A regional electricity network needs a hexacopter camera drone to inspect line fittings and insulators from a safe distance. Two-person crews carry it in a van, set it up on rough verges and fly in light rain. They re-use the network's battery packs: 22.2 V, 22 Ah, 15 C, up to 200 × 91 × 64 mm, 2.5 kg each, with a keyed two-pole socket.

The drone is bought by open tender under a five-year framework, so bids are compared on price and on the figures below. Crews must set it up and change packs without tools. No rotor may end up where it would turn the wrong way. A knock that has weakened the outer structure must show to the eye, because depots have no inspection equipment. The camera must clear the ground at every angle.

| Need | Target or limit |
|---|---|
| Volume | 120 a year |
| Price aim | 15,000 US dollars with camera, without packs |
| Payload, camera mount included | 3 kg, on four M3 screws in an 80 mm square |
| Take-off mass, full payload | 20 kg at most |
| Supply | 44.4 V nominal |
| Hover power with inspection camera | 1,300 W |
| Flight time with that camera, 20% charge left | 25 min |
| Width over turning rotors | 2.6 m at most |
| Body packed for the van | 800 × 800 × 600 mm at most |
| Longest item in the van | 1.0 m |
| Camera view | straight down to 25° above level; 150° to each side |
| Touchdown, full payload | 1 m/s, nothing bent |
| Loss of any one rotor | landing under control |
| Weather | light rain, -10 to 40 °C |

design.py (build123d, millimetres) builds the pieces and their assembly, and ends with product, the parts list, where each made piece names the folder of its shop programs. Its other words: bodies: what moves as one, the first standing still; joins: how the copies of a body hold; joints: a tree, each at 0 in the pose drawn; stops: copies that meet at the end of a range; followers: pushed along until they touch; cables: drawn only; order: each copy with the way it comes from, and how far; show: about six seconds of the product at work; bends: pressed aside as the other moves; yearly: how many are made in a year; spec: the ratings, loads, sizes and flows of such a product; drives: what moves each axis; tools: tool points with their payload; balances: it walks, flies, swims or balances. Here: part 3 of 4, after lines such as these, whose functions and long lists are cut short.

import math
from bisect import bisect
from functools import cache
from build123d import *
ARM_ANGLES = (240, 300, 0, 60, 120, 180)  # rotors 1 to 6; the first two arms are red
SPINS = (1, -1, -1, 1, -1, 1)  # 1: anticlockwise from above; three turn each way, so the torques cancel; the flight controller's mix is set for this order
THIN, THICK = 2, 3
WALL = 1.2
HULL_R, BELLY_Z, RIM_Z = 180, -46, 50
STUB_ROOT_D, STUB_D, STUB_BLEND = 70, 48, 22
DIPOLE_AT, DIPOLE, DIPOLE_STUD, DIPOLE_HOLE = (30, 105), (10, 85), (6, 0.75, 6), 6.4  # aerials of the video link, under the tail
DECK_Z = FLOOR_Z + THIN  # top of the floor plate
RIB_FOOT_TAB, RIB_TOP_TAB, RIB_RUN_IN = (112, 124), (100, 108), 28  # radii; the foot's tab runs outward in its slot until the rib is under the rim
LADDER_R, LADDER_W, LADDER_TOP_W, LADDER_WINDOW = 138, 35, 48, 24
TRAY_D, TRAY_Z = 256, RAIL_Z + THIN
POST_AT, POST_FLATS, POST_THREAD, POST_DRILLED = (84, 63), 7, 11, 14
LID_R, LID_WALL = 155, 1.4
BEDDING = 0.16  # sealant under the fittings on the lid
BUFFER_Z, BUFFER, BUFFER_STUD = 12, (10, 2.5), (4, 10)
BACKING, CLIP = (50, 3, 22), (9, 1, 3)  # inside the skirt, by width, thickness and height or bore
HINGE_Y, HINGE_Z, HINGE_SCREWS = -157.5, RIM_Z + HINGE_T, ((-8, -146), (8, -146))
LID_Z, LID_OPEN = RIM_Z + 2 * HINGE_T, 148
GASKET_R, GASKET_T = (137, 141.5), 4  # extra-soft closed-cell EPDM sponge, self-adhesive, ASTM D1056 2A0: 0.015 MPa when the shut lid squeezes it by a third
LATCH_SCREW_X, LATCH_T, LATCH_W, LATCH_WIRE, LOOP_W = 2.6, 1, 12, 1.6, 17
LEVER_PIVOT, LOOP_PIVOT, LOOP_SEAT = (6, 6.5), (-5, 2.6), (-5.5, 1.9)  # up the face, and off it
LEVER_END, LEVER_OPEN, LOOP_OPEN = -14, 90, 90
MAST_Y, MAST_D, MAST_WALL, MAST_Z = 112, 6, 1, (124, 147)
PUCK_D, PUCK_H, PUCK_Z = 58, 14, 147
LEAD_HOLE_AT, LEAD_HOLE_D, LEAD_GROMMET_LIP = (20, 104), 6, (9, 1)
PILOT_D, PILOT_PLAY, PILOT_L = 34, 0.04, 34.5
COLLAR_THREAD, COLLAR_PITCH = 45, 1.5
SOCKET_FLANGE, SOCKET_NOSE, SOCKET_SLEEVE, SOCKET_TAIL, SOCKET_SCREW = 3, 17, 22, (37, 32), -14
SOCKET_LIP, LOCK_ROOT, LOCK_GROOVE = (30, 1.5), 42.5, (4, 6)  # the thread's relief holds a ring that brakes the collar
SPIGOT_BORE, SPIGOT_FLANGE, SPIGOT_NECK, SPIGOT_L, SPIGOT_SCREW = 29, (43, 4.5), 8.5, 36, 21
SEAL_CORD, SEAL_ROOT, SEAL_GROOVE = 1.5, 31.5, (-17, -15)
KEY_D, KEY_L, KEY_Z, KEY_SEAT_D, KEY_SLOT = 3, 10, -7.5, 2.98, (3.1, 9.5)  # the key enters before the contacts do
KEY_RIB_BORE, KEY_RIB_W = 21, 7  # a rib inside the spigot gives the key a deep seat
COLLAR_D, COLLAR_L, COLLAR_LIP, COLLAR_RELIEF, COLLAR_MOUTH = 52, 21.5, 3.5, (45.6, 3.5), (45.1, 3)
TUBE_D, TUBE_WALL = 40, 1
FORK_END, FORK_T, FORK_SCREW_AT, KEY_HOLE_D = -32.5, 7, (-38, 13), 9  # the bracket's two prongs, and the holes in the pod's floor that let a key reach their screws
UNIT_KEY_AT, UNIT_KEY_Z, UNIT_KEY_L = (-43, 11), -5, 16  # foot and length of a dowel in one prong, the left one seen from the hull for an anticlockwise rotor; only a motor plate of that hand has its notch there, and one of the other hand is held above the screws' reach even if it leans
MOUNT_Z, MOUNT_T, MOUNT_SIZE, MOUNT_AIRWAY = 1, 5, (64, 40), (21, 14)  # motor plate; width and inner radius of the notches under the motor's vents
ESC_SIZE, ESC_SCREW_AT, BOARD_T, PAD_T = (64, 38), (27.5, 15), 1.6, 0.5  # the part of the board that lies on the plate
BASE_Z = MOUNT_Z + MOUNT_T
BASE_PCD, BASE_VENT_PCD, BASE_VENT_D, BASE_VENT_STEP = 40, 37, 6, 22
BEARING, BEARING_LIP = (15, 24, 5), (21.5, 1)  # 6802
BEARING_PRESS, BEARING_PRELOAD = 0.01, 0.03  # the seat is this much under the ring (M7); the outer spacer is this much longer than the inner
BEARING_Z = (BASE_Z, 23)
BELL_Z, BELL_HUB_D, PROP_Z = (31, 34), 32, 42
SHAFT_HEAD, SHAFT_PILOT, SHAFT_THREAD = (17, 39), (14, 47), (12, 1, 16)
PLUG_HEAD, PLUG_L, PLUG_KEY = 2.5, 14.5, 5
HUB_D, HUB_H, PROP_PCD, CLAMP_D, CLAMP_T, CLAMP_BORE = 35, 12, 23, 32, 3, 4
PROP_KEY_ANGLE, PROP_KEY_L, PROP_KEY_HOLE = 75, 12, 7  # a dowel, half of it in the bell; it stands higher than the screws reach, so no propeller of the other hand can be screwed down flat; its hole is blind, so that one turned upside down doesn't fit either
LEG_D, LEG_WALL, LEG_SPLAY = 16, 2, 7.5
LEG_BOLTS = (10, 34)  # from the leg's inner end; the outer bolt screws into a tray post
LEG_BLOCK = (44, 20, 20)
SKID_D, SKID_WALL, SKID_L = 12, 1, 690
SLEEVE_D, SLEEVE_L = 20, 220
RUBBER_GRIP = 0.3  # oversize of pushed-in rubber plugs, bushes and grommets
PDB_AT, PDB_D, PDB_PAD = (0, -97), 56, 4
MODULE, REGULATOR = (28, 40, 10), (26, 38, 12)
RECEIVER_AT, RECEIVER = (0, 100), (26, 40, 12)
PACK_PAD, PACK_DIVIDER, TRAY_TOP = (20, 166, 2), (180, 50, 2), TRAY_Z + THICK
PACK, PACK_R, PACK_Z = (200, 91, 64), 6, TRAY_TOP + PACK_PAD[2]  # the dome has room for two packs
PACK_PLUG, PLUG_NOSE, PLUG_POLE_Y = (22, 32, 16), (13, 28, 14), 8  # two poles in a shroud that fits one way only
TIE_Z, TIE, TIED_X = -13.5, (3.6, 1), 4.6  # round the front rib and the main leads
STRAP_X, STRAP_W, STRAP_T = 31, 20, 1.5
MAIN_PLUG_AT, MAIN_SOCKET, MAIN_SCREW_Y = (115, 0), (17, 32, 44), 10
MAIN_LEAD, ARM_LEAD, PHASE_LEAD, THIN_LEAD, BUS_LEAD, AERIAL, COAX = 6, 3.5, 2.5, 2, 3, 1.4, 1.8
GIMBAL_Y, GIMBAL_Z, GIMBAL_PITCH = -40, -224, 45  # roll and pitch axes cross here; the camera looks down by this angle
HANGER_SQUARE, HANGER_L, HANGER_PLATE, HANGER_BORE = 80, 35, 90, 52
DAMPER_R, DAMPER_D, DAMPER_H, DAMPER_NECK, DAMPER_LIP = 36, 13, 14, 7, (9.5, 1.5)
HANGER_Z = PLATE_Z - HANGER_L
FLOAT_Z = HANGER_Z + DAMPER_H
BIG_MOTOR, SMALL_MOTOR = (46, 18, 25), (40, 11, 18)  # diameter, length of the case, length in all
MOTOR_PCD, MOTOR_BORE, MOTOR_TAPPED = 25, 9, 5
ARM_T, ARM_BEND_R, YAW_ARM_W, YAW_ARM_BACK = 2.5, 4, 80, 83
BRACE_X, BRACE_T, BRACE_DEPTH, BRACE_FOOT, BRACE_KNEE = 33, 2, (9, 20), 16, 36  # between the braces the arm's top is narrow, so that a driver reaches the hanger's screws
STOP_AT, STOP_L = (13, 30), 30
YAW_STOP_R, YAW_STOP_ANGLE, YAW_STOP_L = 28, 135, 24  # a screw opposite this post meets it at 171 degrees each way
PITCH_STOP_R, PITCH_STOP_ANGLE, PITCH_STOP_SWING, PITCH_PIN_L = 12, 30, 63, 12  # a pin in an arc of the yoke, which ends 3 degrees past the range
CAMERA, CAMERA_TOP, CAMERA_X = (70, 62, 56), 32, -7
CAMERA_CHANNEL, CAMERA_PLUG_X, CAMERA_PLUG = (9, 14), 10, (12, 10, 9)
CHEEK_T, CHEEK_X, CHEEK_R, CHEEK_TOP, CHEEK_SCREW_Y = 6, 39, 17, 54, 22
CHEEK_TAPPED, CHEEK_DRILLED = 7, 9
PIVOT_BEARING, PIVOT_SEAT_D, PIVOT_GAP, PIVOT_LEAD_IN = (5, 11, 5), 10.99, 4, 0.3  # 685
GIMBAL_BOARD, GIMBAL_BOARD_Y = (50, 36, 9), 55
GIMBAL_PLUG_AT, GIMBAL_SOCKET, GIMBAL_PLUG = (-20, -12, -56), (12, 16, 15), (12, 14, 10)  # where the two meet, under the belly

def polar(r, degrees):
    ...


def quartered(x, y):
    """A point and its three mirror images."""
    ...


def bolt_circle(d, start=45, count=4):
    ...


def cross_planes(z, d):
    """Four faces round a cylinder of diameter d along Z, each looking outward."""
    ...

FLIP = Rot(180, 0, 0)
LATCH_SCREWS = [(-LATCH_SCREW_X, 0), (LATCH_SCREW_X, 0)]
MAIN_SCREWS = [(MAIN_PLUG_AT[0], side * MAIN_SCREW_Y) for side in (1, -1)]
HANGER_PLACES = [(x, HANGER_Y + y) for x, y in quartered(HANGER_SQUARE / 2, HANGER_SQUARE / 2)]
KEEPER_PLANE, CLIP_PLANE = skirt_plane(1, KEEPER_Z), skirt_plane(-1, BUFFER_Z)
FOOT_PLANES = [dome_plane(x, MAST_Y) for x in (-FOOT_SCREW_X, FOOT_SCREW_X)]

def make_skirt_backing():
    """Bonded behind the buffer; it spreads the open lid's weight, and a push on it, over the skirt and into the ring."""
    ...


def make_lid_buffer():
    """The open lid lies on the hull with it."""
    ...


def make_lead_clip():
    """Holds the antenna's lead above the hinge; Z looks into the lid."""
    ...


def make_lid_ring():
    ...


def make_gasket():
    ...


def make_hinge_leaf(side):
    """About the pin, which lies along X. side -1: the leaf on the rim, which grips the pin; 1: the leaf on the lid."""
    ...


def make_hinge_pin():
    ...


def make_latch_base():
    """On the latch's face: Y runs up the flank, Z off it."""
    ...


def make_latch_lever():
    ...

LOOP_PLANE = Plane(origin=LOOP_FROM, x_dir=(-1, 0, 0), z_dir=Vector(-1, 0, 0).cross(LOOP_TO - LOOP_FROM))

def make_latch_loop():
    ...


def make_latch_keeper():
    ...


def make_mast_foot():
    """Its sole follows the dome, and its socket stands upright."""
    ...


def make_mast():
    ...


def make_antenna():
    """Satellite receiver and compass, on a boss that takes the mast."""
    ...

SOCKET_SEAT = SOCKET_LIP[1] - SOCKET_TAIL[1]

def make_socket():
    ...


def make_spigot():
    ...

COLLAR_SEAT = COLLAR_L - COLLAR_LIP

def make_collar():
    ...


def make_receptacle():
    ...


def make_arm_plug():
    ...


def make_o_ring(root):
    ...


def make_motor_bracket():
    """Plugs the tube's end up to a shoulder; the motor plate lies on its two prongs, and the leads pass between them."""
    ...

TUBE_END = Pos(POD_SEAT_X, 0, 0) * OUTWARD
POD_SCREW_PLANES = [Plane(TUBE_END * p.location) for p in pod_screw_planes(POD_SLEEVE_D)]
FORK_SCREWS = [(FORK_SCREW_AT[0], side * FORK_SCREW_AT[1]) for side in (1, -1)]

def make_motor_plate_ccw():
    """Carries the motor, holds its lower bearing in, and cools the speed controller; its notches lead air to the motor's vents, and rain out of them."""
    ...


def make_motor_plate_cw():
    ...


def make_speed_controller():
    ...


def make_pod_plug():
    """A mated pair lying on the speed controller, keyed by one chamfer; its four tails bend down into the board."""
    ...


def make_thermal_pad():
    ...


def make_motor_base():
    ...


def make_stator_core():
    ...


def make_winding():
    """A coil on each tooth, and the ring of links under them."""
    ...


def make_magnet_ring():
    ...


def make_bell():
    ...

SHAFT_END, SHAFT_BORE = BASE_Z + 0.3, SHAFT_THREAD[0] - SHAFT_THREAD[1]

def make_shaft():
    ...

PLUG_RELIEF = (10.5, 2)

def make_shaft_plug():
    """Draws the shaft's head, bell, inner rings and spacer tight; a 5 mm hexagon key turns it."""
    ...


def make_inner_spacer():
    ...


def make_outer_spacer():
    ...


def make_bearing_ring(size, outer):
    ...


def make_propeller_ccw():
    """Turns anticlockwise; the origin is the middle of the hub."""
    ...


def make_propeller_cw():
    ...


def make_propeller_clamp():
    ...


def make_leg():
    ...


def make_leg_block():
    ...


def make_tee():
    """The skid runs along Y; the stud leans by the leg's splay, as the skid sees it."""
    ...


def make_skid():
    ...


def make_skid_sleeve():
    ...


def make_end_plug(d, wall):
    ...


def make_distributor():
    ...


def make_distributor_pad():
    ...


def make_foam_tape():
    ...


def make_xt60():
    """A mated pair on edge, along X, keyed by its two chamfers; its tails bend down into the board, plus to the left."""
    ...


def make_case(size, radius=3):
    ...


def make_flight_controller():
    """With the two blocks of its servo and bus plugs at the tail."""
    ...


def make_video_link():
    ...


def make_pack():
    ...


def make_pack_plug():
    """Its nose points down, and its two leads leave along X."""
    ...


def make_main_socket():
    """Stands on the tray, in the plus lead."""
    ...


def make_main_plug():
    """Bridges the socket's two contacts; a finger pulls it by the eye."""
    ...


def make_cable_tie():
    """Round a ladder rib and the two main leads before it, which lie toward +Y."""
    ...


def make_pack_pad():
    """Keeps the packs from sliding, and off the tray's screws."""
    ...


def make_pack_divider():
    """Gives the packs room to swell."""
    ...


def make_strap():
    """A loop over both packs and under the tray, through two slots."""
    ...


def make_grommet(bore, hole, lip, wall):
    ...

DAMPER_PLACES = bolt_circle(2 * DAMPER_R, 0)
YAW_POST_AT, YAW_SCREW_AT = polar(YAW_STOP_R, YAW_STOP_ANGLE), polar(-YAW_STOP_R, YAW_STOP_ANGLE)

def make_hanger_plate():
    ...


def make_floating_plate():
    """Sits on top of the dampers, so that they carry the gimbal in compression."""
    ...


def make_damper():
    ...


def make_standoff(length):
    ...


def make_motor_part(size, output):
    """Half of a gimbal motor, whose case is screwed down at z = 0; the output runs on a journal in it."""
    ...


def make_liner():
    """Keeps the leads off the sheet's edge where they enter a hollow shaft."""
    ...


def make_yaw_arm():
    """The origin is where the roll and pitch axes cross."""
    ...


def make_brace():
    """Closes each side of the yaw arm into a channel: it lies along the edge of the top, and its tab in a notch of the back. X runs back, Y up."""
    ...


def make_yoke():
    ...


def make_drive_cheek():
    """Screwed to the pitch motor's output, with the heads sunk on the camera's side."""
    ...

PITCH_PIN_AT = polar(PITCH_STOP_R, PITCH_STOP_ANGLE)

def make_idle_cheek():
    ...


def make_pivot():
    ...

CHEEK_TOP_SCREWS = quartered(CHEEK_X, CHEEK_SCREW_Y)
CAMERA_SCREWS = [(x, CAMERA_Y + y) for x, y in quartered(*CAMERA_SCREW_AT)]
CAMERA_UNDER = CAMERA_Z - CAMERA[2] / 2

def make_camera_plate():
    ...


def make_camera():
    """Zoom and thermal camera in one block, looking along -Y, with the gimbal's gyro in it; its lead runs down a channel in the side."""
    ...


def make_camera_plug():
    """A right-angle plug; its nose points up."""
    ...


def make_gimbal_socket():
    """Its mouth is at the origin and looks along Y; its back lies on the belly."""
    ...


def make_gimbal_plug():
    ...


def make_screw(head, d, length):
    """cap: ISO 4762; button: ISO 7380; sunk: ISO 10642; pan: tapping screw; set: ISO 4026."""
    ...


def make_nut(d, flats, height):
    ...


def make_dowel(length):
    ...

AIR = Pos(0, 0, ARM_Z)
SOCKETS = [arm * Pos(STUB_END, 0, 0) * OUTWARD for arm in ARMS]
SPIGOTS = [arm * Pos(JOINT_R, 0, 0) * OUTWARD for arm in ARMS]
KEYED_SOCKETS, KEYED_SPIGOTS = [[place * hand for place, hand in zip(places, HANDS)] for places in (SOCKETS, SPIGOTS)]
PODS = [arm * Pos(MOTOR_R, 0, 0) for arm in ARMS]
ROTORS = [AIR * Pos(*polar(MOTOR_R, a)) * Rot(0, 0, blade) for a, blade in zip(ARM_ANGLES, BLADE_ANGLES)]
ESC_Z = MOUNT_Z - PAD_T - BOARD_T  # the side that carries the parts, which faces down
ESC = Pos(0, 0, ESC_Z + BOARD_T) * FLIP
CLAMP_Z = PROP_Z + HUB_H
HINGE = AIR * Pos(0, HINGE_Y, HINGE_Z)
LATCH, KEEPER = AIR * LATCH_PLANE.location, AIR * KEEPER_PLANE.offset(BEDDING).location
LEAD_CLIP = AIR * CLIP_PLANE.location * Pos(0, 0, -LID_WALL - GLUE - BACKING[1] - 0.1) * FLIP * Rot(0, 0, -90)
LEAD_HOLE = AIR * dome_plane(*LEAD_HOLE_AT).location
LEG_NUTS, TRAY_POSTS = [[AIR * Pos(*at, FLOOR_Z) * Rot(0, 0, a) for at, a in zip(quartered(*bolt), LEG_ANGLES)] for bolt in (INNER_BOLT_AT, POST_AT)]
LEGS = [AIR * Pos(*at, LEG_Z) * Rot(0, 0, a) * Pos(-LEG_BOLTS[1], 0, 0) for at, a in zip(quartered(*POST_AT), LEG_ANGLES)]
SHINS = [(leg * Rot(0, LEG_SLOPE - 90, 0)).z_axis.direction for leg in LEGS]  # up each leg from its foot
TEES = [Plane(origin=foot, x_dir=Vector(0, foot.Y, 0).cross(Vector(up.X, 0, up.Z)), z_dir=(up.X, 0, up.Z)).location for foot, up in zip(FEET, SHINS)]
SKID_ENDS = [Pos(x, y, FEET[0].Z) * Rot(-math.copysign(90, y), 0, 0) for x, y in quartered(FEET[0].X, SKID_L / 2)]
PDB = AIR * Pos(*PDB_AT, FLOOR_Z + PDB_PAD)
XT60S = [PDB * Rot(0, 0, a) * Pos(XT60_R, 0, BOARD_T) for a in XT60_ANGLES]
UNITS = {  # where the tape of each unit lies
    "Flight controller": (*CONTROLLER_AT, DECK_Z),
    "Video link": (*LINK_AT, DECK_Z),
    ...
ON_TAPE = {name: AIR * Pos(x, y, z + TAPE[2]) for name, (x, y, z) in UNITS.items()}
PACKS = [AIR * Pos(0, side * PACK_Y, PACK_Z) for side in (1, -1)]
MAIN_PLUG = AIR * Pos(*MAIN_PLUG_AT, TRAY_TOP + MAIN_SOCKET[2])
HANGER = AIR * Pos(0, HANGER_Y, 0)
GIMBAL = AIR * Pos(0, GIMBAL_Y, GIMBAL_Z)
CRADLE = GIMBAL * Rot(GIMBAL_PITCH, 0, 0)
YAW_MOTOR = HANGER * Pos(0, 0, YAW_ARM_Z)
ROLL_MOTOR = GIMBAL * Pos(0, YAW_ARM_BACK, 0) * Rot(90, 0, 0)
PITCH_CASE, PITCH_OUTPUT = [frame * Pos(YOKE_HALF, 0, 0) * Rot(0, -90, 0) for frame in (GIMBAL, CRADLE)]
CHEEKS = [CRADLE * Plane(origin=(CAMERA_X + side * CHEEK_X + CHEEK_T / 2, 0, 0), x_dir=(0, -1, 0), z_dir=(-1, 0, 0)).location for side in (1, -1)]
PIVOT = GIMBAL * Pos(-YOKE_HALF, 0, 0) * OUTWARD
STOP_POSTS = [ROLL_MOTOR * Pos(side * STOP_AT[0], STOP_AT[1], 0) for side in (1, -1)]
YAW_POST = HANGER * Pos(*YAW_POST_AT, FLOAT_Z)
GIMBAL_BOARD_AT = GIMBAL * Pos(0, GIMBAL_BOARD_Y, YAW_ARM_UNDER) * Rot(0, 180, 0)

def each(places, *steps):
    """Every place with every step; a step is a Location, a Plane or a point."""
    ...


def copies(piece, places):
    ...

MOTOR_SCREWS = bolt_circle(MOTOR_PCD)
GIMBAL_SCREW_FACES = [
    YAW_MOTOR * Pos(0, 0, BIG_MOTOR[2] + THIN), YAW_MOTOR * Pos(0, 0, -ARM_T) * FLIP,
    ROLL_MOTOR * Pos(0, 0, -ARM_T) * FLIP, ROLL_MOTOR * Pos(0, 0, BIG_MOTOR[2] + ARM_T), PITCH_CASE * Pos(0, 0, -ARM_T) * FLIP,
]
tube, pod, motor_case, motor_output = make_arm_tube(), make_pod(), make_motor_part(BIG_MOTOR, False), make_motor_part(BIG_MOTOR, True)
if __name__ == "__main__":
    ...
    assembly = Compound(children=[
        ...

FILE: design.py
        AIR * Pos(0, 0, LID_Z) * make_lid_ring(),  # Lid ring-1
        AIR * Pos(0, 0, LID_Z - GASKET_T) * make_gasket(),  # Gasket-1
        HINGE * make_hinge_leaf(-1),  # Rim leaf-1
        HINGE * make_hinge_leaf(1),  # Lid leaf-1
        HINGE * make_hinge_pin(),  # Hinge pin-1
        *copies(make_screw("sunk", 2, 6), each(each([AIR * Pos(0, 0, HINGE_Z)], *HINGE_SCREWS), Pos(), FLIP)),  # Hinge screw
        *copies(make_nut(2, 4, 1.6), each(each([AIR], *HINGE_SCREWS), Pos(0, 0, RIM_Z - WALL) * FLIP, (0, 0, LID_Z + THIN))),  # Hinge nut
        LATCH * make_latch_base(),  # Latch base-1
        LATCH * make_latch_lever(),  # Latch lever-1
        AIR * LOOP_PLANE.location * make_latch_loop(),  # Latch loop-1
        KEEPER * make_latch_keeper(),  # Latch keeper-1
        *copies(make_screw("cap", 2, 6), each([LATCH * Pos(0, 0, LATCH_T), KEEPER * Pos(0, 0, LATCH_T)], *LATCH_SCREWS)),  # Latch screw
        *copies(make_nut(2, 4, 1.6), each([LATCH * Pos(0, 0, -WALL - 0.06) * FLIP, KEEPER * Pos(0, 0, -LID_WALL - 0.08 - BEDDING) * FLIP], *LATCH_SCREWS)),  # Latch nut
        LEAD_CLIP * make_lead_clip(),  # Lead clip-1
        AIR * make_skirt_backing(),  # Skirt backing-1
        AIR * CLIP_PLANE.location * make_lid_buffer(),  # Lid buffer-1
        LEAD_CLIP * Pos(0, 0, CLIP[1]) * make_nut(4, 7, 3.2),  # Clip nut-1
        LEAD_HOLE * Pos(0, 0, RUBBER_GRIP / 2 - LID_WALL) * make_grommet(BUS_LEAD, LEAD_HOLE_D + RUBBER_GRIP, LEAD_GROMMET_LIP, LID_WALL - RUBBER_GRIP),  # Lid grommet-1
        AIR * make_mast_foot(),  # Mast foot-1
        *copies(make_screw("pan", 2.2, 6.5), [AIR * p.location * Pos(0, 0, -LID_WALL - 0.02) * FLIP for p in FOOT_PLANES]),  # Foot screw
        AIR * Pos(0, MAST_Y, MAST_Z[0]) * make_mast(),  # Mast-1
        AIR * Pos(0, MAST_Y, PUCK_Z) * make_antenna(),  # Antenna-1
        *copies(make_socket(), KEYED_SOCKETS),  # Socket
        *copies(make_screw("button", 3, 6), each(SOCKETS, *cross_planes(SOCKET_SCREW, STUB_D))),  # Stub screw
        *copies(make_receptacle(), each(SOCKETS, (0, 0, SOCKET_SEAT))),  # Receptacle
        *copies(make_o_ring(LOCK_ROOT), each(SOCKETS, (0, 0, sum(LOCK_GROOVE) / 2))),  # Collar ring
        *copies(make_spigot(), KEYED_SPIGOTS),  # Spigot
        *copies(make_dowel(KEY_L), each(KEYED_SPIGOTS, cross_planes(KEY_Z, KEY_RIB_BORE)[2])),  # Key pin
        *copies(make_o_ring(SEAL_ROOT), each(SPIGOTS, (0, 0, sum(SEAL_GROOVE) / 2))),  # O ring
        *copies(make_arm_plug(), each(SPIGOTS, (0, 0, -PILOT_L))),  # Arm plug
        *copies(make_collar(), each(SPIGOTS, (0, 0, SPIGOT_FLANGE[1] - COLLAR_SEAT))),  # Collar
        *copies(tube, each(SPIGOTS[:2], (0, 0, SPIGOT_NECK))),  # Red arm tube
        *copies(tube, each(SPIGOTS[2:], (0, 0, SPIGOT_NECK))),  # White arm tube
        *copies(make_screw("button", 3, 5), each(SPIGOTS, *cross_planes(SPIGOT_SCREW, TUBE_D))),  # Tube screw
        *copies(pod, PODS[:2]),  # Red pod
        *copies(pod, PODS[2:]),  # White pod
        *copies(make_motor_plate_ccw(), [pod_at * Pos(0, 0, MOUNT_Z) for pod_at, spin in zip(PODS, SPINS) if spin > 0]),  # Motor plate CCW
        *copies(make_motor_plate_cw(), [pod_at * Pos(0, 0, MOUNT_Z) for pod_at, spin in zip(PODS, SPINS) if spin < 0]),  # Motor plate CW
        *copies(make_motor_bracket(), each(PODS, TUBE_END)),  # Motor bracket
        *copies(make_dowel(UNIT_KEY_L), [pod_at * Pos(UNIT_KEY_AT[0], spin * UNIT_KEY_AT[1], UNIT_KEY_Z) for pod_at, spin in zip(PODS, SPINS)]),  # Unit key
        *copies(make_screw("cap", 4, 12), each(each(PODS, Pos(0, 0, MOUNT_Z - FORK_T) * FLIP), *FORK_SCREWS)),  # Bracket screw
        *copies(make_screw("button", 3, 8), each(PODS, *POD_SCREW_PLANES)),  # Pod screw
        *copies(make_thermal_pad(), each(PODS, (0, 0, MOUNT_Z - PAD_T))),  # Thermal pad
        *copies(make_speed_controller(), each(PODS, ESC)),  # Speed controller
        *copies(make_pod_plug(), each(PODS, ESC)),  # Pod plug
        *copies(make_screw("button", 3, 6), each(each(PODS, Pos(0, 0, ESC_Z) * FLIP), *quartered(*ESC_SCREW_AT))),  # Board screw
        *copies(make_motor_base(), PODS),  # Motor base
        *copies(make_screw("sunk", 4, 12), each(each(PODS, Pos(0, 0, MOUNT_Z) * FLIP), *bolt_circle(BASE_PCD))),  # Motor screw
        *copies(make_stator_core(), PODS),  # Stator core
        *copies(make_winding(), PODS),  # Stator winding
        *copies(make_bearing_ring(BEARING, True), each(PODS, *[(0, 0, z) for z in BEARING_Z])),  # Bearing outer ring
        *copies(make_bearing_ring(BEARING, False), each(PODS, *[(0, 0, z) for z in BEARING_Z])),  # Bearing inner ring
        *copies(make_outer_spacer(), each(PODS, (0, 0, BASE_Z + BEARING[2] - BEARING_PRELOAD / 2))),  # Outer spacer
        *copies(make_inner_spacer(), each(PODS, (0, 0, BASE_Z + BEARING[2]))),  # Inner spacer
        *copies(make_bell(), ROTORS),  # Bell
        *copies(make_dowel(PROP_KEY_L), [r * Pos(*polar(PROP_PCD / 2, spin * PROP_KEY_ANGLE), PROP_Z - PROP_KEY_L / 2) for r, spin in zip(ROTORS, SPINS)]),  # Propeller key
        *copies(make_magnet_ring(), ROTORS),  # Magnet ring
        *copies(make_shaft(), ROTORS),  # Shaft
        *copies(make_shaft_plug(), each(ROTORS, (0, 0, BASE_Z))),  # Shaft plug
        *copies(make_propeller_ccw(), [r * Pos(0, 0, PROP_Z + HUB_H / 2) for r, spin in zip(ROTORS, SPINS) if spin > 0]),  # Propeller CCW
        *copies(make_propeller_cw(), [r * Pos(0, 0, PROP_Z + HUB_H / 2) for r, spin in zip(ROTORS, SPINS) if spin < 0]),  # Propeller CW
        *copies(make_propeller_clamp(), each(ROTORS, (0, 0, CLAMP_Z))),  # Propeller clamp
        *copies(make_screw("sunk", 3, 20), each(each(ROTORS, (0, 0, CLAMP_Z + CLAMP_T)), *bolt_circle(PROP_PCD))),  # Propeller screw
        *copies(make_leg(), LEGS),  # Leg
        *copies(make_end_plug(LEG_D, LEG_WALL), each(LEGS, Rot(0, -90, 0))),  # Leg plug
        *copies(make_leg_block(), LEGS),  # Leg block
        *copies(make_screw("cap", 4, 35), each(LEGS, *[Pos(x, 0, -LEG_BLOCK[2] / 2) * FLIP for x in LEG_BOLTS])),  # Leg bolt
        *copies(make_nut(4, 7, 5), each(LEG_NUTS, Rot(0, 0, 30))),  # Leg nut
        *copies(make_tee(), TEES),  # Tee
        *copies(make_screw("set", 3, 3), each(TEES, Pos(0, 0, -SKID_D / 2 - 3) * FLIP)),  # Skid screw
        *copies(make_skid(), each(SKID_ENDS[:2], (0, 0, -SKID_L))),  # Skid
        *copies(make_skid_sleeve(), each(SKID_ENDS, (0, 0, -SLEEVE_L))),  # Skid sleeve
        *copies(make_end_plug(SKID_D, SKID_WALL), SKID_ENDS),  # Skid plug
        PDB * Pos(0, 0, -PDB_PAD) * make_distributor_pad(),  # Distributor pad-1
        PDB * make_distributor(),  # Distributor-1
        *copies(make_xt60(), XT60S),  # Power plug
        *copies(make_foam_tape(), each([AIR], *UNITS.values())),  # Foam tape
        ON_TAPE["Flight controller"] * make_flight_controller(),  # Flight controller-1
        ON_TAPE["Video link"] * make_video_link(),  # Video link-1
        ON_TAPE["Power module"] * make_case(MODULE),  # Power module-1
        ON_TAPE["Regulator"] * make_case(REGULATOR),  # Regulator-1
        ON_TAPE["Receiver"] * make_case(RECEIVER),  # Receiver-1
        *copies(make_pack_pad(), each([AIR], (POST_AT[0], 0, TRAY_TOP), (-POST_AT[0], 0, TRAY_TOP))),  # Pack pad
        *copies(make_pack(), PACKS),  # Battery pack
        AIR * Pos(0, PACK_DIVIDER[2] / 2, PACK_Z + PACK[2] / 2) * Rot(90, 0, 0) * make_pack_divider(),  # Pack divider-1
        *copies(make_pack_plug(), each(PACKS, (0, 0, PACK[2]))),  # Pack plug
        *copies(make_strap(), each([AIR], (STRAP_X, 0), (-STRAP_X, 0))),  # Battery strap
        AIR * Pos(0, -LADDER_R, TIE_Z) * make_cable_tie(),  # Cable tie-1
        AIR * Pos(*MAIN_PLUG_AT, TRAY_TOP) * make_main_socket(),  # Main socket-1
        *copies(make_screw("button", 3, 8), each(each([AIR * Pos(0, 0, TRAY_Z)], *MAIN_SCREWS), FLIP)),  # Socket screw
        MAIN_PLUG * make_main_plug(),  # Main plug-1
        AIR * Pos(GIMBAL_PLUG_AT) * make_gimbal_socket(),  # Gimbal socket-1
        AIR * Pos(GIMBAL_PLUG_AT) * make_gimbal_plug(),  # Gimbal plug-1
        *copies(make_standoff(HANGER_L), each([AIR * Pos(0, 0, HANGER_Z)], *HANGER_PLACES)),  # Hanger post
        *copies(make_screw("sunk", 3, 10), each([AIR * Pos(0, 0, BELLY_Z)], *HANGER_PLACES)),  # Post screw
        HANGER * Pos(0, 0, HANGER_Z - THIN) * make_hanger_plate(),  # Hanger plate-1
        *copies(make_screw("button", 3, 8), each(each([AIR * Pos(0, 0, HANGER_Z - THIN)], *HANGER_PLACES), FLIP)),  # Hanger screw
        *copies(make_damper(), each([HANGER * Pos(0, 0, HANGER_Z + DAMPER_H / 2)], *DAMPER_PLACES)),  # Damper
        HANGER * Pos(0, 0, FLOAT_Z) * make_floating_plate(),  # Floating plate-1
        YAW_MOTOR * motor_case,  # Yaw motor case-1
        YAW_MOTOR * motor_output,  # Yaw motor output-1
        GIMBAL * make_yaw_arm(),  # Yaw arm-1
        *copies(make_brace(), each([GIMBAL], Plane.YZ.offset(BRACE_X), Plane.YZ.offset(-BRACE_X - BRACE_T))),  # Brace
        GIMBAL_BOARD_AT * make_case(GIMBAL_BOARD),  # Gimbal controller-1
        *copies(make_standoff(STOP_L), STOP_POSTS),  # Stop post

        YAW_POST * FLIP * make_standoff(YAW_STOP_L),  # Yaw post-1
        *copies(make_screw("button", 3, 8), [*each(STOP_POSTS, Pos(0, 0, -ARM_T) * FLIP), YAW_MOTOR * Pos(*YAW_SCREW_AT, -ARM_T) * FLIP, YAW_POST * Pos(0, 0, THIN)]),  # Stop screw
        ROLL_MOTOR * motor_case,  # Roll motor case-1
        ROLL_MOTOR * motor_output,  # Roll motor output-1
        GIMBAL * make_yoke(),  # Yoke-1
        PITCH_CASE * make_motor_part(SMALL_MOTOR, False),  # Pitch motor case-1
        PITCH_OUTPUT * make_motor_part(SMALL_MOTOR, True),  # Pitch motor output-1
        *copies(make_screw("button", 3, 6), each(GIMBAL_SCREW_FACES, *MOTOR_SCREWS)),  # Gimbal screw
        *copies(make_liner(), [*GIMBAL_SCREW_FACES, CHEEKS[0] * Pos(0, 0, CHEEK_T)]),  # Liner
        CHEEKS[0] * make_drive_cheek(),  # Drive cheek-1
        *copies(make_screw("sunk", 3, 10), each([CHEEKS[0] * Pos(0, 0, CHEEK_T)], *MOTOR_SCREWS)),  # Cheek screw
        CHEEKS[1] * make_idle_cheek(),  # Idle cheek-1
        CHEEKS[1] * Pos(*PITCH_PIN_AT, CHEEK_T + PIVOT_GAP + ARM_T - PITCH_PIN_L) * make_dowel(PITCH_PIN_L),  # Pitch pin-1
        PIVOT * make_pivot(),  # Pivot-1
        PIVOT * Pos(0, 0, -ARM_T) * FLIP * make_screw("button", 3, 8),  # Pivot screw-1
        PIVOT * Pos(0, 0, PIVOT_GAP) * make_bearing_ring(PIVOT_BEARING, False),  # Pivot inner ring-1
        PIVOT * Pos(0, 0, PIVOT_GAP) * make_bearing_ring(PIVOT_BEARING, True),  # Pivot outer ring-1
        CRADLE * Pos(CAMERA_X, 0, CAMERA_TOP) * make_camera_plate(),  # Camera plate-1
        CRADLE * Pos(CAMERA_X, 0, 0) * make_camera(),  # Camera-1
        CRADLE * Pos(CAMERA_X + CAMERA_PLUG_X, 0, CAMERA_UNDER) * make_camera_plug(),  # Camera plug-1
        *copies(make_screw("button", 3, 8), each([CRADLE * Pos(CAMERA_X, 0, CAMERA_TOP + THIN)], *CHEEK_TOP_SCREWS, *CAMERA_SCREWS)),  # Camera screw
    ])


# ---------------------------------------------------------------- product

LAMINATE, ALU, ALU_HARD, ALU_SHEET = "phenolic laminate", "aluminium 6061-T6", "aluminium 7075-T6", "aluminium 5052-H32"
BLACK, CARBON, WHITE, RED = "#1c1c1e anodised aluminium", "#1c1c1e plastic", "#f4f4f8 paint", "#ee1c25 paint"
SIX, PAYLOAD_KG = range(6), 3
FULL_THRUST, LANDING = 70, 320  # newtons: of one rotor; twice the laden weight
ABOVE, BELOW = [0, 0, 1], [0, 0, -1]


def made(folder, material, finish, **more):
    return {"folder": folder, "material": material, "finish": finish, **more}


def bought(name, finish, grams, material=None, **more):
    return {"bought": name, "finish": finish, "grams": grams, **({"material": material} if material else {}), **more}


def screw(name, finish="blackened steel"):
    return {"bought": name, "finish": finish}


def thread(d, pitch, start, end, male=False):
    return {"male": male, "d": d, "pitch": pitch, "from": list(start), "to": list(end)}


def tapped(points, start, end):
    return [thread(3, 0.5, (*p, start), (*p, end)) for p in points]


def named(piece, k, count=1):
    """The k-th set of so many copies of a piece."""
    return [f"{piece}-{k * count + i + 1}" for i in range(count)]


def all_of(piece, count):
    return named(piece, 0, count)


def coloured(piece, k):
    return f"Red {piece}-{k + 1}" if k < 2 else f"White {piece}-{k - 1}"


def handed(piece, k):
    return f"{piece} {'CCW' if SPINS[k] > 0 else 'CW'}-{SPINS[:k + 1].count(SPINS[k])}"


def at(place, *point):
    return list((place * Pos(*point)).position)


def way(place, *direction):
    return list(Vector(at(place, *direction)) - place.position)


def along(place, sign=1):
    return way(place, 0, 0, sign)


def put(names, direction=None, travel=30, **more):
    step = {"put": [names] if isinstance(names, str) else names, **more}
    return {**step, "from": direction, "travel": travel} if direction else step


def group(name, *steps):
    return {"group": name, "steps": list(steps)}


MOTOR_SET = "frameless outrunner motor 8108, 36N42P, 100 rpm/V, 50 V 30 A"
CONNECTOR = "round arm connector, 2 x 60 A and 2 signal contacts"
MAIN_UNIT = "anti-spark main switch plug, 60 V 200 A"
PROPELLER = "two-blade carbon-epoxy propeller 28.5 x 9.5 in, balanced, with a blind hole 7 deep for a 3 mm key in the underside of the hub"
HINGE_UNIT, LATCH_UNIT = "loose-pin brass butt hinge 25 x 30", "stainless draw latch 12 x 35"
GIMBAL_MOTORS = {
    "Yaw": ("yaw gimbal motor 4108 with encoder and hollow shaft, 12 V 1.5 A", BIG_MOTOR, (60, 45)),
    "Roll": ("roll gimbal motor 4108 with encoder and hollow shaft, 12 V 1.5 A", BIG_MOTOR, (60, 45)),
    "Pitch": ("pitch gimbal motor 3506 with encoder and hollow shaft, 12 V 1 A", SMALL_MOTOR, (38, 28)),
}

pieces = {
    "Hull": made("hull", ALU_SHEET, WHITE),
    "Belly shell": made("belly_shell", ALU_SHEET, WHITE, inside="#26262a paint"),
    "Rim bush": made("rim_bush", "stainless steel 303", "stainless steel"),
    "Floor plate": made("floor_plate", LAMINATE, CARBON),
    "Arm rib": made("arm_rib", LAMINATE, CARBON),
    "Ladder rib": made("ladder_rib", LAMINATE, "#55565c plastic"),
    "Tray rail": made("tray_rail", LAMINATE, CARBON),
    "Tray post": made("tray_post", "brass C360", "brass"),
    "Tray": made("tray", LAMINATE, CARBON),
    "Belly plate": made("belly_plate", ALU_HARD, BLACK),
    "Lid": made("lid", "PC", "#2fb0f5 paint"),
    "Lid ring": made("lid_ring", LAMINATE, "#b4c8a0 plastic"),
    "Skirt backing": made("skirt_backing", "PA12", "#b4c8a0 plastic"),
    "Gasket": made("gasket", "foam", "#d8dcd4 foam"),
    "Mast foot": made("mast_foot", "PA12", "black plastic"),
    "Mast": made("mast", ALU, BLACK),
    "Socket": made("socket", ALU, BLACK, threads=[thread(COLLAR_THREAD, COLLAR_PITCH, (0, 0, SOCKET_NOSE), (0, 0, LOCK_GROOVE[1]), True)]),
    "Spigot": made("spigot", ALU, BLACK),
    "Collar": made("collar", ALU, BLACK, threads=[thread(COLLAR_THREAD, COLLAR_PITCH, (0, 0, COLLAR_MOUTH[1]), (0, 0, COLLAR_SEAT - COLLAR_RELIEF[1]))]),
    "Red arm tube": made("arm_tube", ALU, RED),
    "White arm tube": made("arm_tube", ALU, WHITE),
    "Red pod": made("pod", "PC", RED),
    "White pod": made("pod", "PC", WHITE),
    "Motor bracket": made("motor_bracket", ALU, BLACK),
    "Motor plate CCW": made("motor_plate_ccw", ALU, BLACK),
    "Motor plate CW": made("motor_plate_cw", ALU, BLACK),
    "Thermal pad": made("thermal_pad", "silicone", "#8c96a8 rubber"),
    "Speed controller": made("speed_controller", "FR4", "green"),
    "Motor base": made("motor_base", ALU, BLACK),
    "Outer spacer": made("outer_spacer", ALU, "aluminium"),
    "Inner spacer": made("inner_spacer", ALU, "aluminium"),
    "Bell": made("bell", ALU, BLACK),
    "Shaft": made("shaft", "stainless steel 303", "stainless steel", threads=[thread(*SHAFT_THREAD[:2], (0, 0, SHAFT_END), (0, 0, SHAFT_END + SHAFT_THREAD[2]))]),
    "Shaft plug": made("shaft_plug", ALU_HARD, "aluminium", threads=[thread(*SHAFT_THREAD[:2], (0, 0, PLUG_L), (0, 0, PLUG_RELIEF[1]), True)]),
    "Propeller clamp": made("propeller_clamp", ALU, BLACK),
    "Leg": made("leg", ALU, BLACK),
    "Leg block": made("leg_block", ALU, BLACK),
    "Tee": made("tee", ALU, "aluminium"),
    "Skid": made("skid", ALU_HARD, BLACK),
    "Skid sleeve": made("skid_sleeve", "foam", "#2a2a2c foam"),
    "Distributor pad": made("distributor_pad", "foam", "black foam"),
    "Distributor": made("distributor", "FR4", "black"),
    "Foam tape": made("foam_tape", "foam", "grey foam"),
    "Pack pad": made("pack_pad", "foam", "black foam"),
    "Pack divider": made("pack_divider", "foam", "black foam"),
    "Hanger plate": made("hanger_plate", LAMINATE, CARBON),
    "Floating plate": made("floating_plate", LAMINATE, CARBON),
    "Yaw arm": made("yaw_arm", ALU_SHEET, BLACK),
    "Brace": made("brace", ALU_SHEET, BLACK),
    "Yoke": made("yoke", ALU_SHEET, BLACK),
    "Drive cheek": made("drive_cheek", ALU, BLACK),
    "Idle cheek": made("idle_cheek", ALU, BLACK),
    "Pivot": made("pivot", "stainless steel 303", "stainless steel"),
    "Camera plate": made("camera_plate", LAMINATE, CARBON),
    "Grommet": bought("open grommet, bore 10, for a 13 hole in 1.2 sheet", "black rubber", 1, "rubber EPDM"),
    "Lid grommet": bought("sealing grommet, bore 3, for a 6 hole in 1 to 1.5 sheet", "black rubber", 0.2, "rubber EPDM"),
    "Vent plug": bought("porous PTFE vent plug 4.6 x 3", "white plastic", 0.1, "PTFE"),
    "Rim leaf": bought(HINGE_UNIT + ", outer leaf", "brass", 4, "brass C260"),
    "Lid leaf": bought(HINGE_UNIT + ", inner leaf", "brass", 4, "brass C260"),
    "Hinge pin": bought(HINGE_UNIT + ", pin", "stainless steel", 0.4, "stainless steel 304"),
    "Latch base": bought(LATCH_UNIT, "stainless steel", 3, "stainless steel 304"),
    "Latch lever": bought(LATCH_UNIT, "stainless steel", 4, "stainless steel 304"),
    "Latch loop": bought(LATCH_UNIT, "stainless steel", 1.3, "stainless spring steel 301", flexible=True),
    "Latch keeper": bought("stainless keeper hook for a draw latch", "stainless steel", 1, "stainless steel 304"),
    "Antenna": bought("satellite receiver with compass, 5 V 0.4 W", "#4a4a52 plastic", 37, "ABS"),
    "Receptacle": bought(CONNECTOR + ", female", "black plastic", 14, "PA6"),
    "Arm plug": bought(CONNECTOR + ", male", "black plastic", 12, "PA6"),
    "Propeller CCW": bought(PROPELLER + ", anticlockwise", CARBON, 80),
    "Propeller CW": bought(PROPELLER + ", clockwise", CARBON, 80),
    "Stator core": bought(MOTOR_SET + ", stator", "#2c2c30 paint", 72),
    "Stator winding": bought(MOTOR_SET + ", stator", "copper", 48),
    "Magnet ring": bought(MOTOR_SET + ", rotor", "blackened steel", 70),
    "Skid plug": bought("end plug for a 12 x 1 tube", "black rubber", 1.4, "rubber EPDM"),
    "Leg plug": bought("end plug for a 16 x 2 tube", "black rubber", 1.8, "rubber EPDM"),
    "Liner": bought("flanged cable bush, bore 7, for a 9 hole", "black rubber", 0.3, "TPE"),
    "Power plug": bought("XT60 plug pair, 60 A", "#f0b820 plastic", 7, "PA6"),
    "Pod plug": bought("keyed board plug pair, 2 x 40 A and 2 signal contacts", "#f0b820 plastic", 5, "PA6"),
    "Gimbal socket": bought("keyed latching connector, 2 x 5 A and 6 signal contacts, socket", "black plastic", 3, "PA6"),
    "Gimbal plug": bought("keyed latching connector, 2 x 5 A and 6 signal contacts, plug", "black plastic", 2, "PA6"),
    "Camera plug": bought("keyed right-angle plug, 12 contacts", "black plastic", 1.5, "PA6"),
    "Video aerial": bought(
        "bulkhead dipole aerial 2.4 GHz, with coaxial lead and plug", "black plastic", 9, "ABS", threads=[thread(*DIPOLE_STUD[:2], (0, 0, DIPOLE_STUD[2]), (0, 0, 0), True)],
    ),
    "Flight controller": bought("flight controller with gyros, accelerometers and barometer, 8 motor outputs with telemetry and free mixes that change when a motor fails, 5 V 3 W", "aluminium", 46),
    "Video link": bought("video and telemetry transmitter with two aerial jacks, 12 V 8 W", "aluminium", 70),
    "Power module": bought("power module, 12 to 90 V in, 5 V 3 A out", "aluminium", 25),
    "Regulator": bought("step-down regulator, 18 to 90 V in, 12 V 5 A out", "black plastic", 25),
    "Receiver": bought("radio control receiver 2.4 GHz, 5 V 0.5 W", "black plastic", 12),
    "Battery pack": bought("lithium polymer battery 6S 22.2 V 22 Ah 15 C, 200 x 91 x 64 at most, with keyed two-pole socket, protection board and thermistor", "#30343c plastic", 2500),
    "Pack plug": bought("keyed two-pole right-angle battery plug, 8 mm sprung contacts, 200 A", "#303034 plastic", 20, "PA6"),
    "Cable tie": bought("cable tie 3.6 x 140", "black plastic", 0.5, "PA6", flexible=True),
    "Battery strap": bought("hook-and-loop battery strap 20 x 600", "black fabric", 10, "fabric"),
    "Main socket": bought(MAIN_UNIT, "black plastic", 22, "PA6", threads=tapped([(0, MAIN_SCREW_Y), (0, -MAIN_SCREW_Y)], 0, 7)),
    "Main plug": bought(MAIN_UNIT, "#c0281e plastic", 18, "PA6"),
    "Lid buffer": bought("rubber-faced buffer 10 x 2.5 with M4 x 10 stud", "#a0a0a8 rubber", 1.5, "stainless steel 304", threads=[thread(BUFFER_STUD[0], 0.7, (0, 0, -BUFFER_STUD[1]), (0, 0, 0), True)]),
    "Lead clip": bought(f"P-clip for a {CLIP[2]} mm cable", "black plastic", 0.5, "PA6"),
    "Hanger post": bought("hexagon standoff M3 x 35, aluminium", BLACK, 2, ALU, threads=tapped([(0, 0)], 0, HANGER_L)),
    "Stop post": bought("hexagon standoff M3 x 30, brass", "brass", 5, "brass C360", threads=tapped([(0, 0)], 0, STOP_L)),
    "Yaw post": bought("hexagon standoff M3 x 24, aluminium", BLACK, 1.4, ALU, threads=tapped([(0, 0)], 0, YAW_STOP_L)),
    "Damper": bought("silicone damper ball 13 x 14", "black rubber", 1.6, "silicone"),
    "Gimbal controller": bought("three-axis gimbal controller, 12 V, 3 x 1.5 A", "black plastic", 22),
    "Camera": bought("zoom and thermal camera block with gyro, 12 V 6 W", "#2c2c30 paint", 340, threads=tapped(CAMERA_SCREWS, CAMERA_TOP, CAMERA_TOP - CHEEK_TAPPED)),
    **{f"{axis} motor case": bought(name, BLACK, grams[0], threads=tapped(MOTOR_SCREWS, 0, MOTOR_TAPPED)) for axis, (name, size, grams) in GIMBAL_MOTORS.items()},
    **{f"{axis} motor output": bought(name, BLACK, grams[1], threads=tapped(MOTOR_SCREWS, size[2], size[2] - MOTOR_TAPPED)) for axis, (name, size, grams) in GIMBAL_MOTORS.items()},
    "Bearing outer ring": {"bought": "BEARING 6802"},
    "Bearing inner ring": {"bought": "BEARING 6802"},
    "Pivot outer ring": {"bought": "BEARING 685"},
    "Pivot inner ring": {"bought": "BEARING 685"},
    "O ring": {"bought": f"ORING {SEAL_ROOT}x{SEAL_CORD}", "material": "rubber NBR"},
    "Collar ring": {"bought": f"ORING {LOCK_ROOT}x{SEAL_CORD}", "material": "rubber NBR"},
    "Key pin": {"bought": f"ISO2338 {KEY_D}x{KEY_L}"},
    "Pitch pin": {"bought": f"ISO2338 {KEY_D}x{PITCH_PIN_L}"},
    "Unit key": {"bought": f"ISO2338 {KEY_D}x{UNIT_KEY_L}"},
    "Propeller key": {"bought": f"ISO2338 {KEY_D}x{PROP_KEY_L}"},
    # All machine screws and studs carry a dry locking patch; those through hull and lid are also bedded in neutral silicone.
    "Tray screw": screw("ISO10642 M3x12"),
    "Hinge screw": screw("ISO10642 M2x6", "stainless steel"),
    "Hinge nut": screw("ISO4032 M2", "stainless steel"),
    "Latch screw": screw("ISO4762 M2x6", "stainless steel"),
    "Latch nut": screw("ISO4032 M2", "stainless steel"),
    "Aerial nut": screw("ISO4035 M6x0.75", "stainless steel"),
    "Clip nut": screw("ISO4032 M4", "stainless steel"),
    "Foot screw": screw("TAPPING 2.2x6.5", "stainless steel"),
    "Stub screw": screw("ISO7380 M3x6"),
    "Tube screw": screw("ISO7380 M3x5"),
    "Pod screw": screw("ISO7380 M3x8", "stainless steel"),
    "Bracket screw": screw("ISO4762 M4x12", "stainless steel"),
    "Socket screw": screw("ISO7380 M3x8", "stainless steel"),
    "Board screw": screw("ISO7380 M3x6", "stainless steel"),
    "Motor screw": screw("ISO10642 M4x12", "stainless steel"),
    "Propeller screw": screw("ISO10642 M3x20", "stainless steel"),
    "Leg bolt": screw("ISO4762 M4x35"),
    "Leg nut": screw("ISO10511 M4", "stainless steel"),
    "Skid screw": screw("ISO4026 M3x3", "stainless steel"),
    "Post screw": screw("ISO10642 M3x10", "stainless steel"),
    "Hanger screw": screw("ISO7380 M3x8"),
    "Stop screw": screw("ISO7380 M3x8"),
    "Gimbal screw": screw("ISO7380 M3x6"),
    "Cheek screw": screw("ISO10642 M3x10"),
    "Pivot screw": screw("ISO7380 M3x8"),
    "Camera screw": screw("ISO7380 M3x8", "stainless steel"),
}

bodies = {
    "frame": ["Hull-1"],
    **{
        f"rotor {k + 1}": [
            *[f"{piece}-{k + 1}" for piece in ("Bell", "Propeller key", "Magnet ring", "Shaft", "Shaft plug", "Inner spacer", "Propeller clamp")],
            *named("Bearing inner ring", k, 2), handed("Propeller", k), *named("Propeller screw", k, 4),
        ]
        for k in SIX
    },
    "lid": [
        "Lid-1", "Lid ring-1", "Gasket-1", "Lid leaf-1", "Hinge screw-2", "Hinge screw-4", "Hinge nut-2", "Hinge nut-4", "Latch keeper-1",
        *named("Latch screw", 1, 2), *named("Latch nut", 1, 2), "Mast foot-1", *all_of("Foot screw", 2), "Mast-1", "Antenna-1", "Lead clip-1", "Lid buffer-1", "Clip nut-1",
        "Lid grommet-1", "Skirt backing-1",
    ],
    "latch lever": ["Latch lever-1"],
    "latch loop": ["Latch loop-1"],
    "main plug": ["Main plug-1"],
    "yaw arm": [
        "Yaw motor case-1", "Yaw arm-1", *all_of("Brace", 2), "Gimbal controller-1", *all_of("Stop post", 2), *all_of("Stop screw", 3), "Roll motor case-1",
        *named("Gimbal screw", 1, 4), *named("Gimbal screw", 2, 4), "Liner-2", "Liner-3",
    ],
    "yoke": ["Roll motor output-1", "Yoke-1", "Pitch motor case-1", "Pivot-1", "Pivot screw-1", "Pivot inner ring-1", *named("Gimbal screw", 3, 4), *named("Gimbal screw", 4, 4), "Liner-4", "Liner-5"],
    "camera": ["Pitch motor output-1", "Drive cheek-1", "Idle cheek-1", "Pivot outer ring-1", "Camera plate-1", "Camera-1", *all_of("Cheek screw", 4), *all_of("Camera screw", 8), "Liner-6", "Pitch pin-1", "Camera plug-1"],
}

joins = [
    ["Hull-1", "Belly shell-1", "weld"], *[[brace, "Yaw arm-1", "weld"] for brace in all_of("Brace", 2)],  # TIG
    # Structural epoxy, on etched and primed aluminium
    *[[name, "Hull-1", "glue"] for name in ("Rim bush-1", *all_of("Arm rib", 6), *all_of("Ladder rib", 6), *all_of("Socket", 6))],
    *[[name, "Belly shell-1", "glue"] for name in ("Floor plate-1", "Distributor pad-1", "Gimbal socket-1", *all_of("Ladder rib", 6), *all_of("Socket", 6))],
    *[[rib, "Floor plate-1", "glue"] for rib in all_of("Arm rib", 6)],
    *[[f"Tray rail-{rail}", f"Arm rib-{rib}", "glue"] for rail, ribs in ((1, (2, 3, 4)), (2, (5, 6, 1))) for rib in ribs],
    ["Grommet-1", "Belly shell-1", "snap"], ["Lid grommet-1", "Lid-1", "snap"], ["Vent plug-1", "Rim bush-1", "press"], ["Hinge pin-1", "Rim leaf-1", "press"],
    ["Lid ring-1", "Lid-1", "glue"], ["Skirt backing-1", "Lid-1", "glue"], ["Gasket-1", "Lid ring-1", "glue"], ["Mast-1", "Mast foot-1", "glue"], ["Antenna-1", "Mast-1", "glue"],
    *[
        join
        for k, n in enumerate(range(1, 7))
        for join in (
            [f"Receptacle-{n}", f"Socket-{n}", "glue"], [f"Arm plug-{n}", f"Spigot-{n}", "glue"], [f"Key pin-{n}", f"Spigot-{n}", "press"],
            [coloured("arm tube", k), f"Spigot-{n}", "glue"], [f"Motor bracket-{n}", coloured("arm tube", k), "glue"], [coloured("pod", k), coloured("arm tube", k), "glue"],
            [f"Stator core-{n}", f"Motor base-{n}", "glue"], [f"Magnet ring-{n}", f"Bell-{n}", "glue"], [f"Shaft-{n}", f"Bell-{n}", "press"],
            [f"Shaft plug-{n}", f"Shaft-{n}", "glue"],  # thread-locker; the plug holds the bearings and carries none of the propeller's torque
            *[[ring, f"Motor base-{n}", "press"] for ring in named("Bearing outer ring", k, 2)],  # with retaining compound
            *[[ring, f"Shaft-{n}", "press"] for ring in named("Bearing inner ring", k, 2)],
            [f"Unit key-{n}", f"Motor bracket-{n}", "press"], [f"Propeller key-{n}", f"Bell-{n}", "press"],
            [f"Power plug-{n}", "Distributor-1", "solder"], [f"Pod plug-{n}", f"Speed controller-{n}", "solder"],
        )
    ],
    *[[f"{piece}-{n}", f"Leg-{n}", how] for n in range(1, 5) for piece, how in (("Tee", "glue"), ("Leg plug", "press"))],
    *[[pad, "Tray-1", "glue"] for pad in all_of("Pack pad", 2)], ["Pack divider-1", "Battery pack-1", "glue"],
    *[[liner, sheet, "press"] for liner, sheet in zip(all_of("Liner", 6), ("Floating plate-1", "Yaw arm-1", "Yaw arm-1", "Yoke-1", "Yoke-1", "Drive cheek-1"))],
    *[[f"{piece}-{n}", f"Skid-{skid}", how] for n, skid in zip(range(1, 5), (1, 2, 2, 1)) for piece, how in (("Skid sleeve", "glue"), ("Skid plug", "press"))],
    ["Distributor-1", "Distributor pad-1", "glue"], ["Cable tie-1", "Ladder rib-1", "tie"],
    ["Gimbal controller-1", "Yaw arm-1", "glue"],  # on adhesive tape
    # These plugs are held by the spring of their contacts or by a catch, and pulled by hand
    *[[f"Pack plug-{n}", f"Battery pack-{n}", "press"] for n in (1, 2)], ["Gimbal plug-1", "Gimbal socket-1", "press"], ["Camera plug-1", "Camera-1", "press"],
    *[[f"{unit}-1", f"Foam tape-{k + 1}", "glue"] for k, unit in enumerate(UNITS)],
    *[[f"Foam tape-{k + 1}", "Floor plate-1" if z == DECK_Z else "Belly shell-1", "glue"] for k, (_, _, z) in enumerate(UNITS.values())],
    *[[strap, pack, "tie"] for strap in all_of("Battery strap", 2) for pack in all_of("Battery pack", 2)],
    *[[damper, plate, "snap"] for damper in all_of("Damper", 4) for plate in ("Hanger plate-1", "Floating plate-1")],
    ["Pivot outer ring-1", "Idle cheek-1", "press"], ["Pivot inner ring-1", "Pivot-1", "press"], ["Pitch pin-1", "Idle cheek-1", "press"],
]

joints = [
    *[{"name": f"rotor {k + 1}", "type": "hinge", "on": "frame", "moves": f"rotor {k + 1}", "at": at(PODS[k], 0, 0, PROP_Z), "axis": [0, 0, SPINS[k]]} for k in SIX],
    {"name": "yaw", "type": "hinge", "on": "frame", "moves": "yaw arm", "at": at(YAW_MOTOR, 0, 0, BIG_MOTOR[1]), "axis": [0, 0, 1], "range": [-170, 170]},
    {"name": "roll", "type": "hinge", "on": "yaw arm", "moves": "yoke", "at": at(ROLL_MOTOR, 0, 0, BIG_MOTOR[1]), "axis": [0, 1, 0], "range": [-40, 40]},
    {"name": "pitch", "type": "hinge", "on": "yoke", "moves": "camera", "at": at(GIMBAL, 0, 0, 0), "axis": [-1, 0, 0], "range": [GIMBAL_PITCH - 90, GIMBAL_PITCH + 30]},
    # The lever closes 9 degrees past centre, where the gasket's push holds it; lifted, it runs the loop up out of the hook.
    {"name": "latch", "type": "hinge", "on": "frame", "moves": "latch lever", "at": at(LATCH, 0, *LEVER_PIVOT), "axis": [1, 0, 0], "range": [0, LEVER_OPEN], "holds_by": "hand"},
    {"name": "loop", "type": "hinge", "on": "latch lever", "moves": "latch loop", "at": at(LATCH, 0, *LOOP_PIVOT), "axis": [-1, 0, 0], "range": [0, LOOP_OPEN], "holds_by": "hand"},
    {"name": "lid", "type": "hinge", "on": "frame", "moves": "lid", "at": at(HINGE, 0, 0, 0), "axis": [1, 0, 0], "range": [0, LID_OPEN], "after": {"latch": LEVER_OPEN}, "holds_by": "hand"},
    {"name": "main plug", "type": "slide", "on": "frame", "moves": "main plug", "at": at(MAIN_PLUG, 0, 0, 0), "axis": ABOVE, "range": [0, PLUG_NOSE[2] + 2], "comes_out": True},
]

drives = [
    *[{"joint": f"rotor {n}", "by": [f"Stator core-{n}", f"Magnet ring-{n}"], "rated": 1.1, "peak": 2.8, "speed": 21600, "brake": False} for n in range(1, 7)],
    *[
        {"joint": axis.lower(), "by": [f"{axis} motor case-1", f"{axis} motor output-1"], "rated": rated, "peak": peak, "speed": 90, "brake": False}
        for axis, rated, peak in (("Yaw", 0.2, 0.3), ("Roll", 0.2, 0.3), ("Pitch", 0.1, 0.15))
    ],
]


def cross_screws(piece, k, place):
    return [put(name, along(place * face.location), 12) for name, face in zip(named(piece, k, 4), cross_planes(0, 1))]


def rib_step(piece, k, angle, inward):
    """Down through the hatch, then outward under the rim."""
    return put(f"{piece}-{k + 1}", path=[[*polar(-inward, angle), 0], [0, 0, 120]])


def side_steps(skid, legs):
    """The tees go on the skid first, and the legs on their studs; the glue cures with the legs bolted on, and only then are the tees locked."""
    return [
        *[group(f"leg {k + 1}", put(f"Leg-{k + 1}"), *[put(f"{piece}-{k + 1}", way(LEGS[k], -1, 0, 0), 50) for piece in ("Leg block", "Leg plug")]) for k in legs],
        group(
            f"side {skid}", put(f"Skid-{skid}"), *[put(f"Tee-{k + 1}", along(SKID_ENDS[k]), SKID_L / 2) for k in legs],
            *[put(f"@leg {k + 1}", list(SHINS[k])) for k in legs],
        ),
        put(f"@side {skid}", BELOW), *[put(named("Leg bolt", k, 2), BELOW, 45) for k in legs], *[put(f"Skid screw-{k + 1}", along(TEES[k], -1), 10) for k in legs],
    ]


def arm_steps(k):
    """A motor on its plate, then the arm round it, then the arm into its socket."""
    n, out, back = k + 1, along(SPIGOTS[k]), along(SPIGOTS[k], -1)
    lower, upper = zip(named("Bearing outer ring", k, 2), named("Bearing inner ring", k, 2))
    return [
        group(f"bell {n}", put(f"Bell-{n}"), put(f"Shaft-{n}", ABOVE, 45), put(f"Propeller key-{n}", ABOVE, 15), put(f"Magnet ring-{n}", BELOW)),  # cured and balanced before it meets the stator
        group(f"board {n}", put(f"Speed controller-{n}"), put(f"Pod plug-{n}", BELOW)),
        group(
            f"motor {n}", put(f"Motor base-{n}"), put(list(upper), BELOW), put([f"Outer spacer-{n}", f"Inner spacer-{n}"], BELOW), put(list(lower), BELOW),
            put([f"Stator core-{n}", f"Stator winding-{n}"], ABOVE), put(f"@bell {n}", ABOVE, 40), put(f"Shaft plug-{n}", BELOW),
            put(handed("Motor plate", k), BELOW), put(named("Motor screw", k, 4), BELOW), put(f"Thermal pad-{n}", BELOW), put(f"@board {n}", BELOW),
            put(named("Board screw", k, 4), BELOW),
        ),
        group(
            f"arm {n}", put(f"Spigot-{n}"), put(f"Key pin-{n}", [0, 0, SPINS[k]], 15), put(f"O ring-{n}", back, 40), put(f"Arm plug-{n}", back), put(f"Collar-{n}", out, 60),
            put(coloured("arm tube", k), out, 40), *cross_screws("Tube screw", k, SPIGOTS[k]), put(f"Motor bracket-{n}", out), put(f"Unit key-{n}", ABOVE, 15), put(coloured("pod", k), out, 60),
            *[put(name, along(PODS[k] * face.location), 12) for name, face in zip(named("Pod screw", k, 2), POD_SCREW_PLANES)],
            put(f"@motor {n}", ABOVE, 70), put(named("Bracket screw", k, 2), BELOW, 45),
        ),
        put(f"Collar ring-{n}", out), put(f"@arm {n}", out, 60),
    ]


FORWARD, AFT, TO_MOTOR, TO_PIVOT = [0, -1, 0], [0, 1, 0], [1, 0, 0], [-1, 0, 0]
order = [
    put("Belly shell-1"), put("Hull-1", ABOVE), group("vent", put("Rim bush-1"), put("Vent plug-1", BELOW)), put("@vent", ABOVE), put("Grommet-1", BELOW), put("Floor plate-1", ABOVE, 110),
    put(all_of("Video aerial", 2), BELOW), put(all_of("Aerial nut", 2), ABOVE, 100), put("Gimbal socket-1", BELOW),
    group(
        "lid", put("Lid ring-1"), put("Lid leaf-1", BELOW), put(["Hinge screw-2", "Hinge screw-4"], BELOW), put(["Hinge nut-2", "Hinge nut-4"], ABOVE),
        put("Gasket-1", BELOW),
        group(
            "dome", put("Lid-1"), put("Latch keeper-1", along(KEEPER)), put(named("Latch screw", 1, 2), along(KEEPER)), put(named("Latch nut", 1, 2), along(KEEPER, -1), 10),
            put("Skirt backing-1", along(LEAD_CLIP)), put("Lid buffer-1", along(LEAD_CLIP, -1)), put("Lead clip-1", along(LEAD_CLIP), 15), put("Clip nut-1", along(LEAD_CLIP), 15),
            put("Lid grommet-1", along(LEAD_HOLE)), put("Mast foot-1", ABOVE), *[put(name, along(p.location, -1), 15) for name, p in zip(all_of("Foot screw", 2), FOOT_PLANES)], put("Mast-1", ABOVE), put("Antenna-1", ABOVE),
        ),
        put("@dome", ABOVE),
    ),
    put("Rim leaf-1", ABOVE), put(["Hinge screw-1", "Hinge screw-3"], ABOVE), put(["Hinge nut-1", "Hinge nut-3"], path=[[0, 0, -8], [0, 40, 0], [0, 0, 60]]),
    put(["Latch base-1", "Latch lever-1", "Latch loop-1"], along(LATCH)),
    put(named("Latch screw", 0, 2), along(LATCH), 12, aside={"Latch lever-1": way(LATCH, 0, 30, 15), "Latch loop-1": way(LATCH, 0, 30, 15)}),  # the lever stands open
    put(named("Latch nut", 0, 2), path=[way(LATCH, 0, 0, -8), [0, -50, 0], [0, 0, 70]]),
    *[rib_step("Arm rib", k, a, RIB_RUN_IN) for k, a in enumerate(ARM_ANGLES)],
    *[rib_step("Ladder rib", k, a + 30, 8) for k, a in enumerate(ARM_ANGLES)],
    *[step for k in SIX for step in (put(f"Socket-{k + 1}", along(SOCKETS[k]), 40), *cross_screws("Stub screw", k, SOCKETS[k]), put(f"Receptacle-{k + 1}", along(SOCKETS[k]), 55))],
    group("belly", put("Belly plate-1"), put(all_of("Post screw", 4), ABOVE), put(all_of("Hanger post", 4), BELOW)),
    put("@belly", BELOW),
    put(all_of("Leg nut", 4), ABOVE, 100), put(all_of("Tray post", 4), ABOVE, 100), *side_steps(1, (0, 3)), *side_steps(2, (1, 2)),
    *[put(f"{piece}-{k + 1}", along(SKID_ENDS[k]), travel) for piece, travel in (("Skid sleeve", SLEEVE_L + 10), ("Skid plug", 20)) for k in range(4)],
    group("distributor", put("Distributor-1"), put(all_of("Power plug", 6), ABOVE), put("Distributor pad-1", BELOW)),
    put("@distributor", path=[[0, 0, 45], [0, 30, 0], [0, 0, 70]]), put("Cable tie-1", in_place="tied"),
    put(all_of("Foam tape", 5), ABOVE, 100), put([f"{unit}-1" for unit in UNITS], ABOVE, 100),
    put(all_of("Tray rail", 2), ABOVE, 70),
    *[step for k in SIX for step in arm_steps(k)],
    group(
        "yoke", put("Yoke-1"), put(["Roll motor case-1", "Roll motor output-1"], AFT), put([*named("Gimbal screw", 3, 4), "Liner-4"], FORWARD),
        group("pitch drive", put(["Pitch motor case-1", "Pitch motor output-1"]), put("Drive cheek-1", TO_PIVOT), put([*all_of("Cheek screw", 4), "Liner-6"], TO_PIVOT)),
        put("@pitch drive", FORWARD, 60), put([*named("Gimbal screw", 4, 4), "Liner-5"], TO_MOTOR),
        group("idler", put("Idle cheek-1"), put(["Pivot outer ring-1", "Pivot inner ring-1"], TO_PIVOT), put("Pivot-1", TO_PIVOT)),
        put("@idler", FORWARD, 60), put("Pivot screw-1", TO_PIVOT), put("Pitch pin-1", TO_PIVOT),
        group("camera", put("Camera-1"), put("Camera plate-1", along(CRADLE)), put(named("Camera screw", 1, 4), along(CRADLE))),
        put("@camera", along(CRADLE), 80), put(named("Camera screw", 0, 4), along(CRADLE)), put("Camera plug-1", along(CRADLE, -1), 10),
    ),
    group(
        "gimbal", put("Yaw arm-1"), put(all_of("Brace", 2), FORWARD, 90), put(all_of("Stop post", 2), FORWARD, 90), put(all_of("Stop screw", 2), AFT), put("Stop screw-3", BELOW),
        put(["Yaw motor case-1", "Yaw motor output-1"], ABOVE), put([*named("Gimbal screw", 1, 4), "Liner-2"], BELOW), put("Gimbal controller-1", BELOW, 15),
        put("@yoke", FORWARD, 60), put([*named("Gimbal screw", 2, 4), "Liner-3"], AFT),
        group("dampers", put("Hanger plate-1"), put(all_of("Damper", 4), ABOVE), put("Floating plate-1", ABOVE), put("Yaw post-1", BELOW), put("Stop screw-4", ABOVE)),
        put("@dampers", ABOVE), put([*named("Gimbal screw", 0, 4), "Liner-1"], ABOVE),
    ),
    put("@gimbal", BELOW, 40), put(all_of("Hanger screw", 4), BELOW, 10), put("Gimbal plug-1", AFT, 10),
    group("tray", put("Tray-1"), put(["Main socket-1", "Main plug-1"], ABOVE), put(all_of("Socket screw", 2), BELOW)),
    put("@tray", ABOVE, 70), put(all_of("Tray screw", 4), ABOVE, 70), put(all_of("Pack pad", 2), ABOVE, 70),
    group("rear pack", put("Battery pack-1"), put("Pack divider-1", FORWARD)), put("@rear pack", ABOVE, 70), put("Battery pack-2", ABOVE, 70),
    put(all_of("Battery strap", 2), in_place="threaded"), put(all_of("Pack plug", 2), ABOVE),
    put("@lid", ABOVE, 40, aside={"Latch loop-1": [0, 12, 0]}), put("Hinge pin-1", [1, 0, 0], 30),  # the loop hangs back
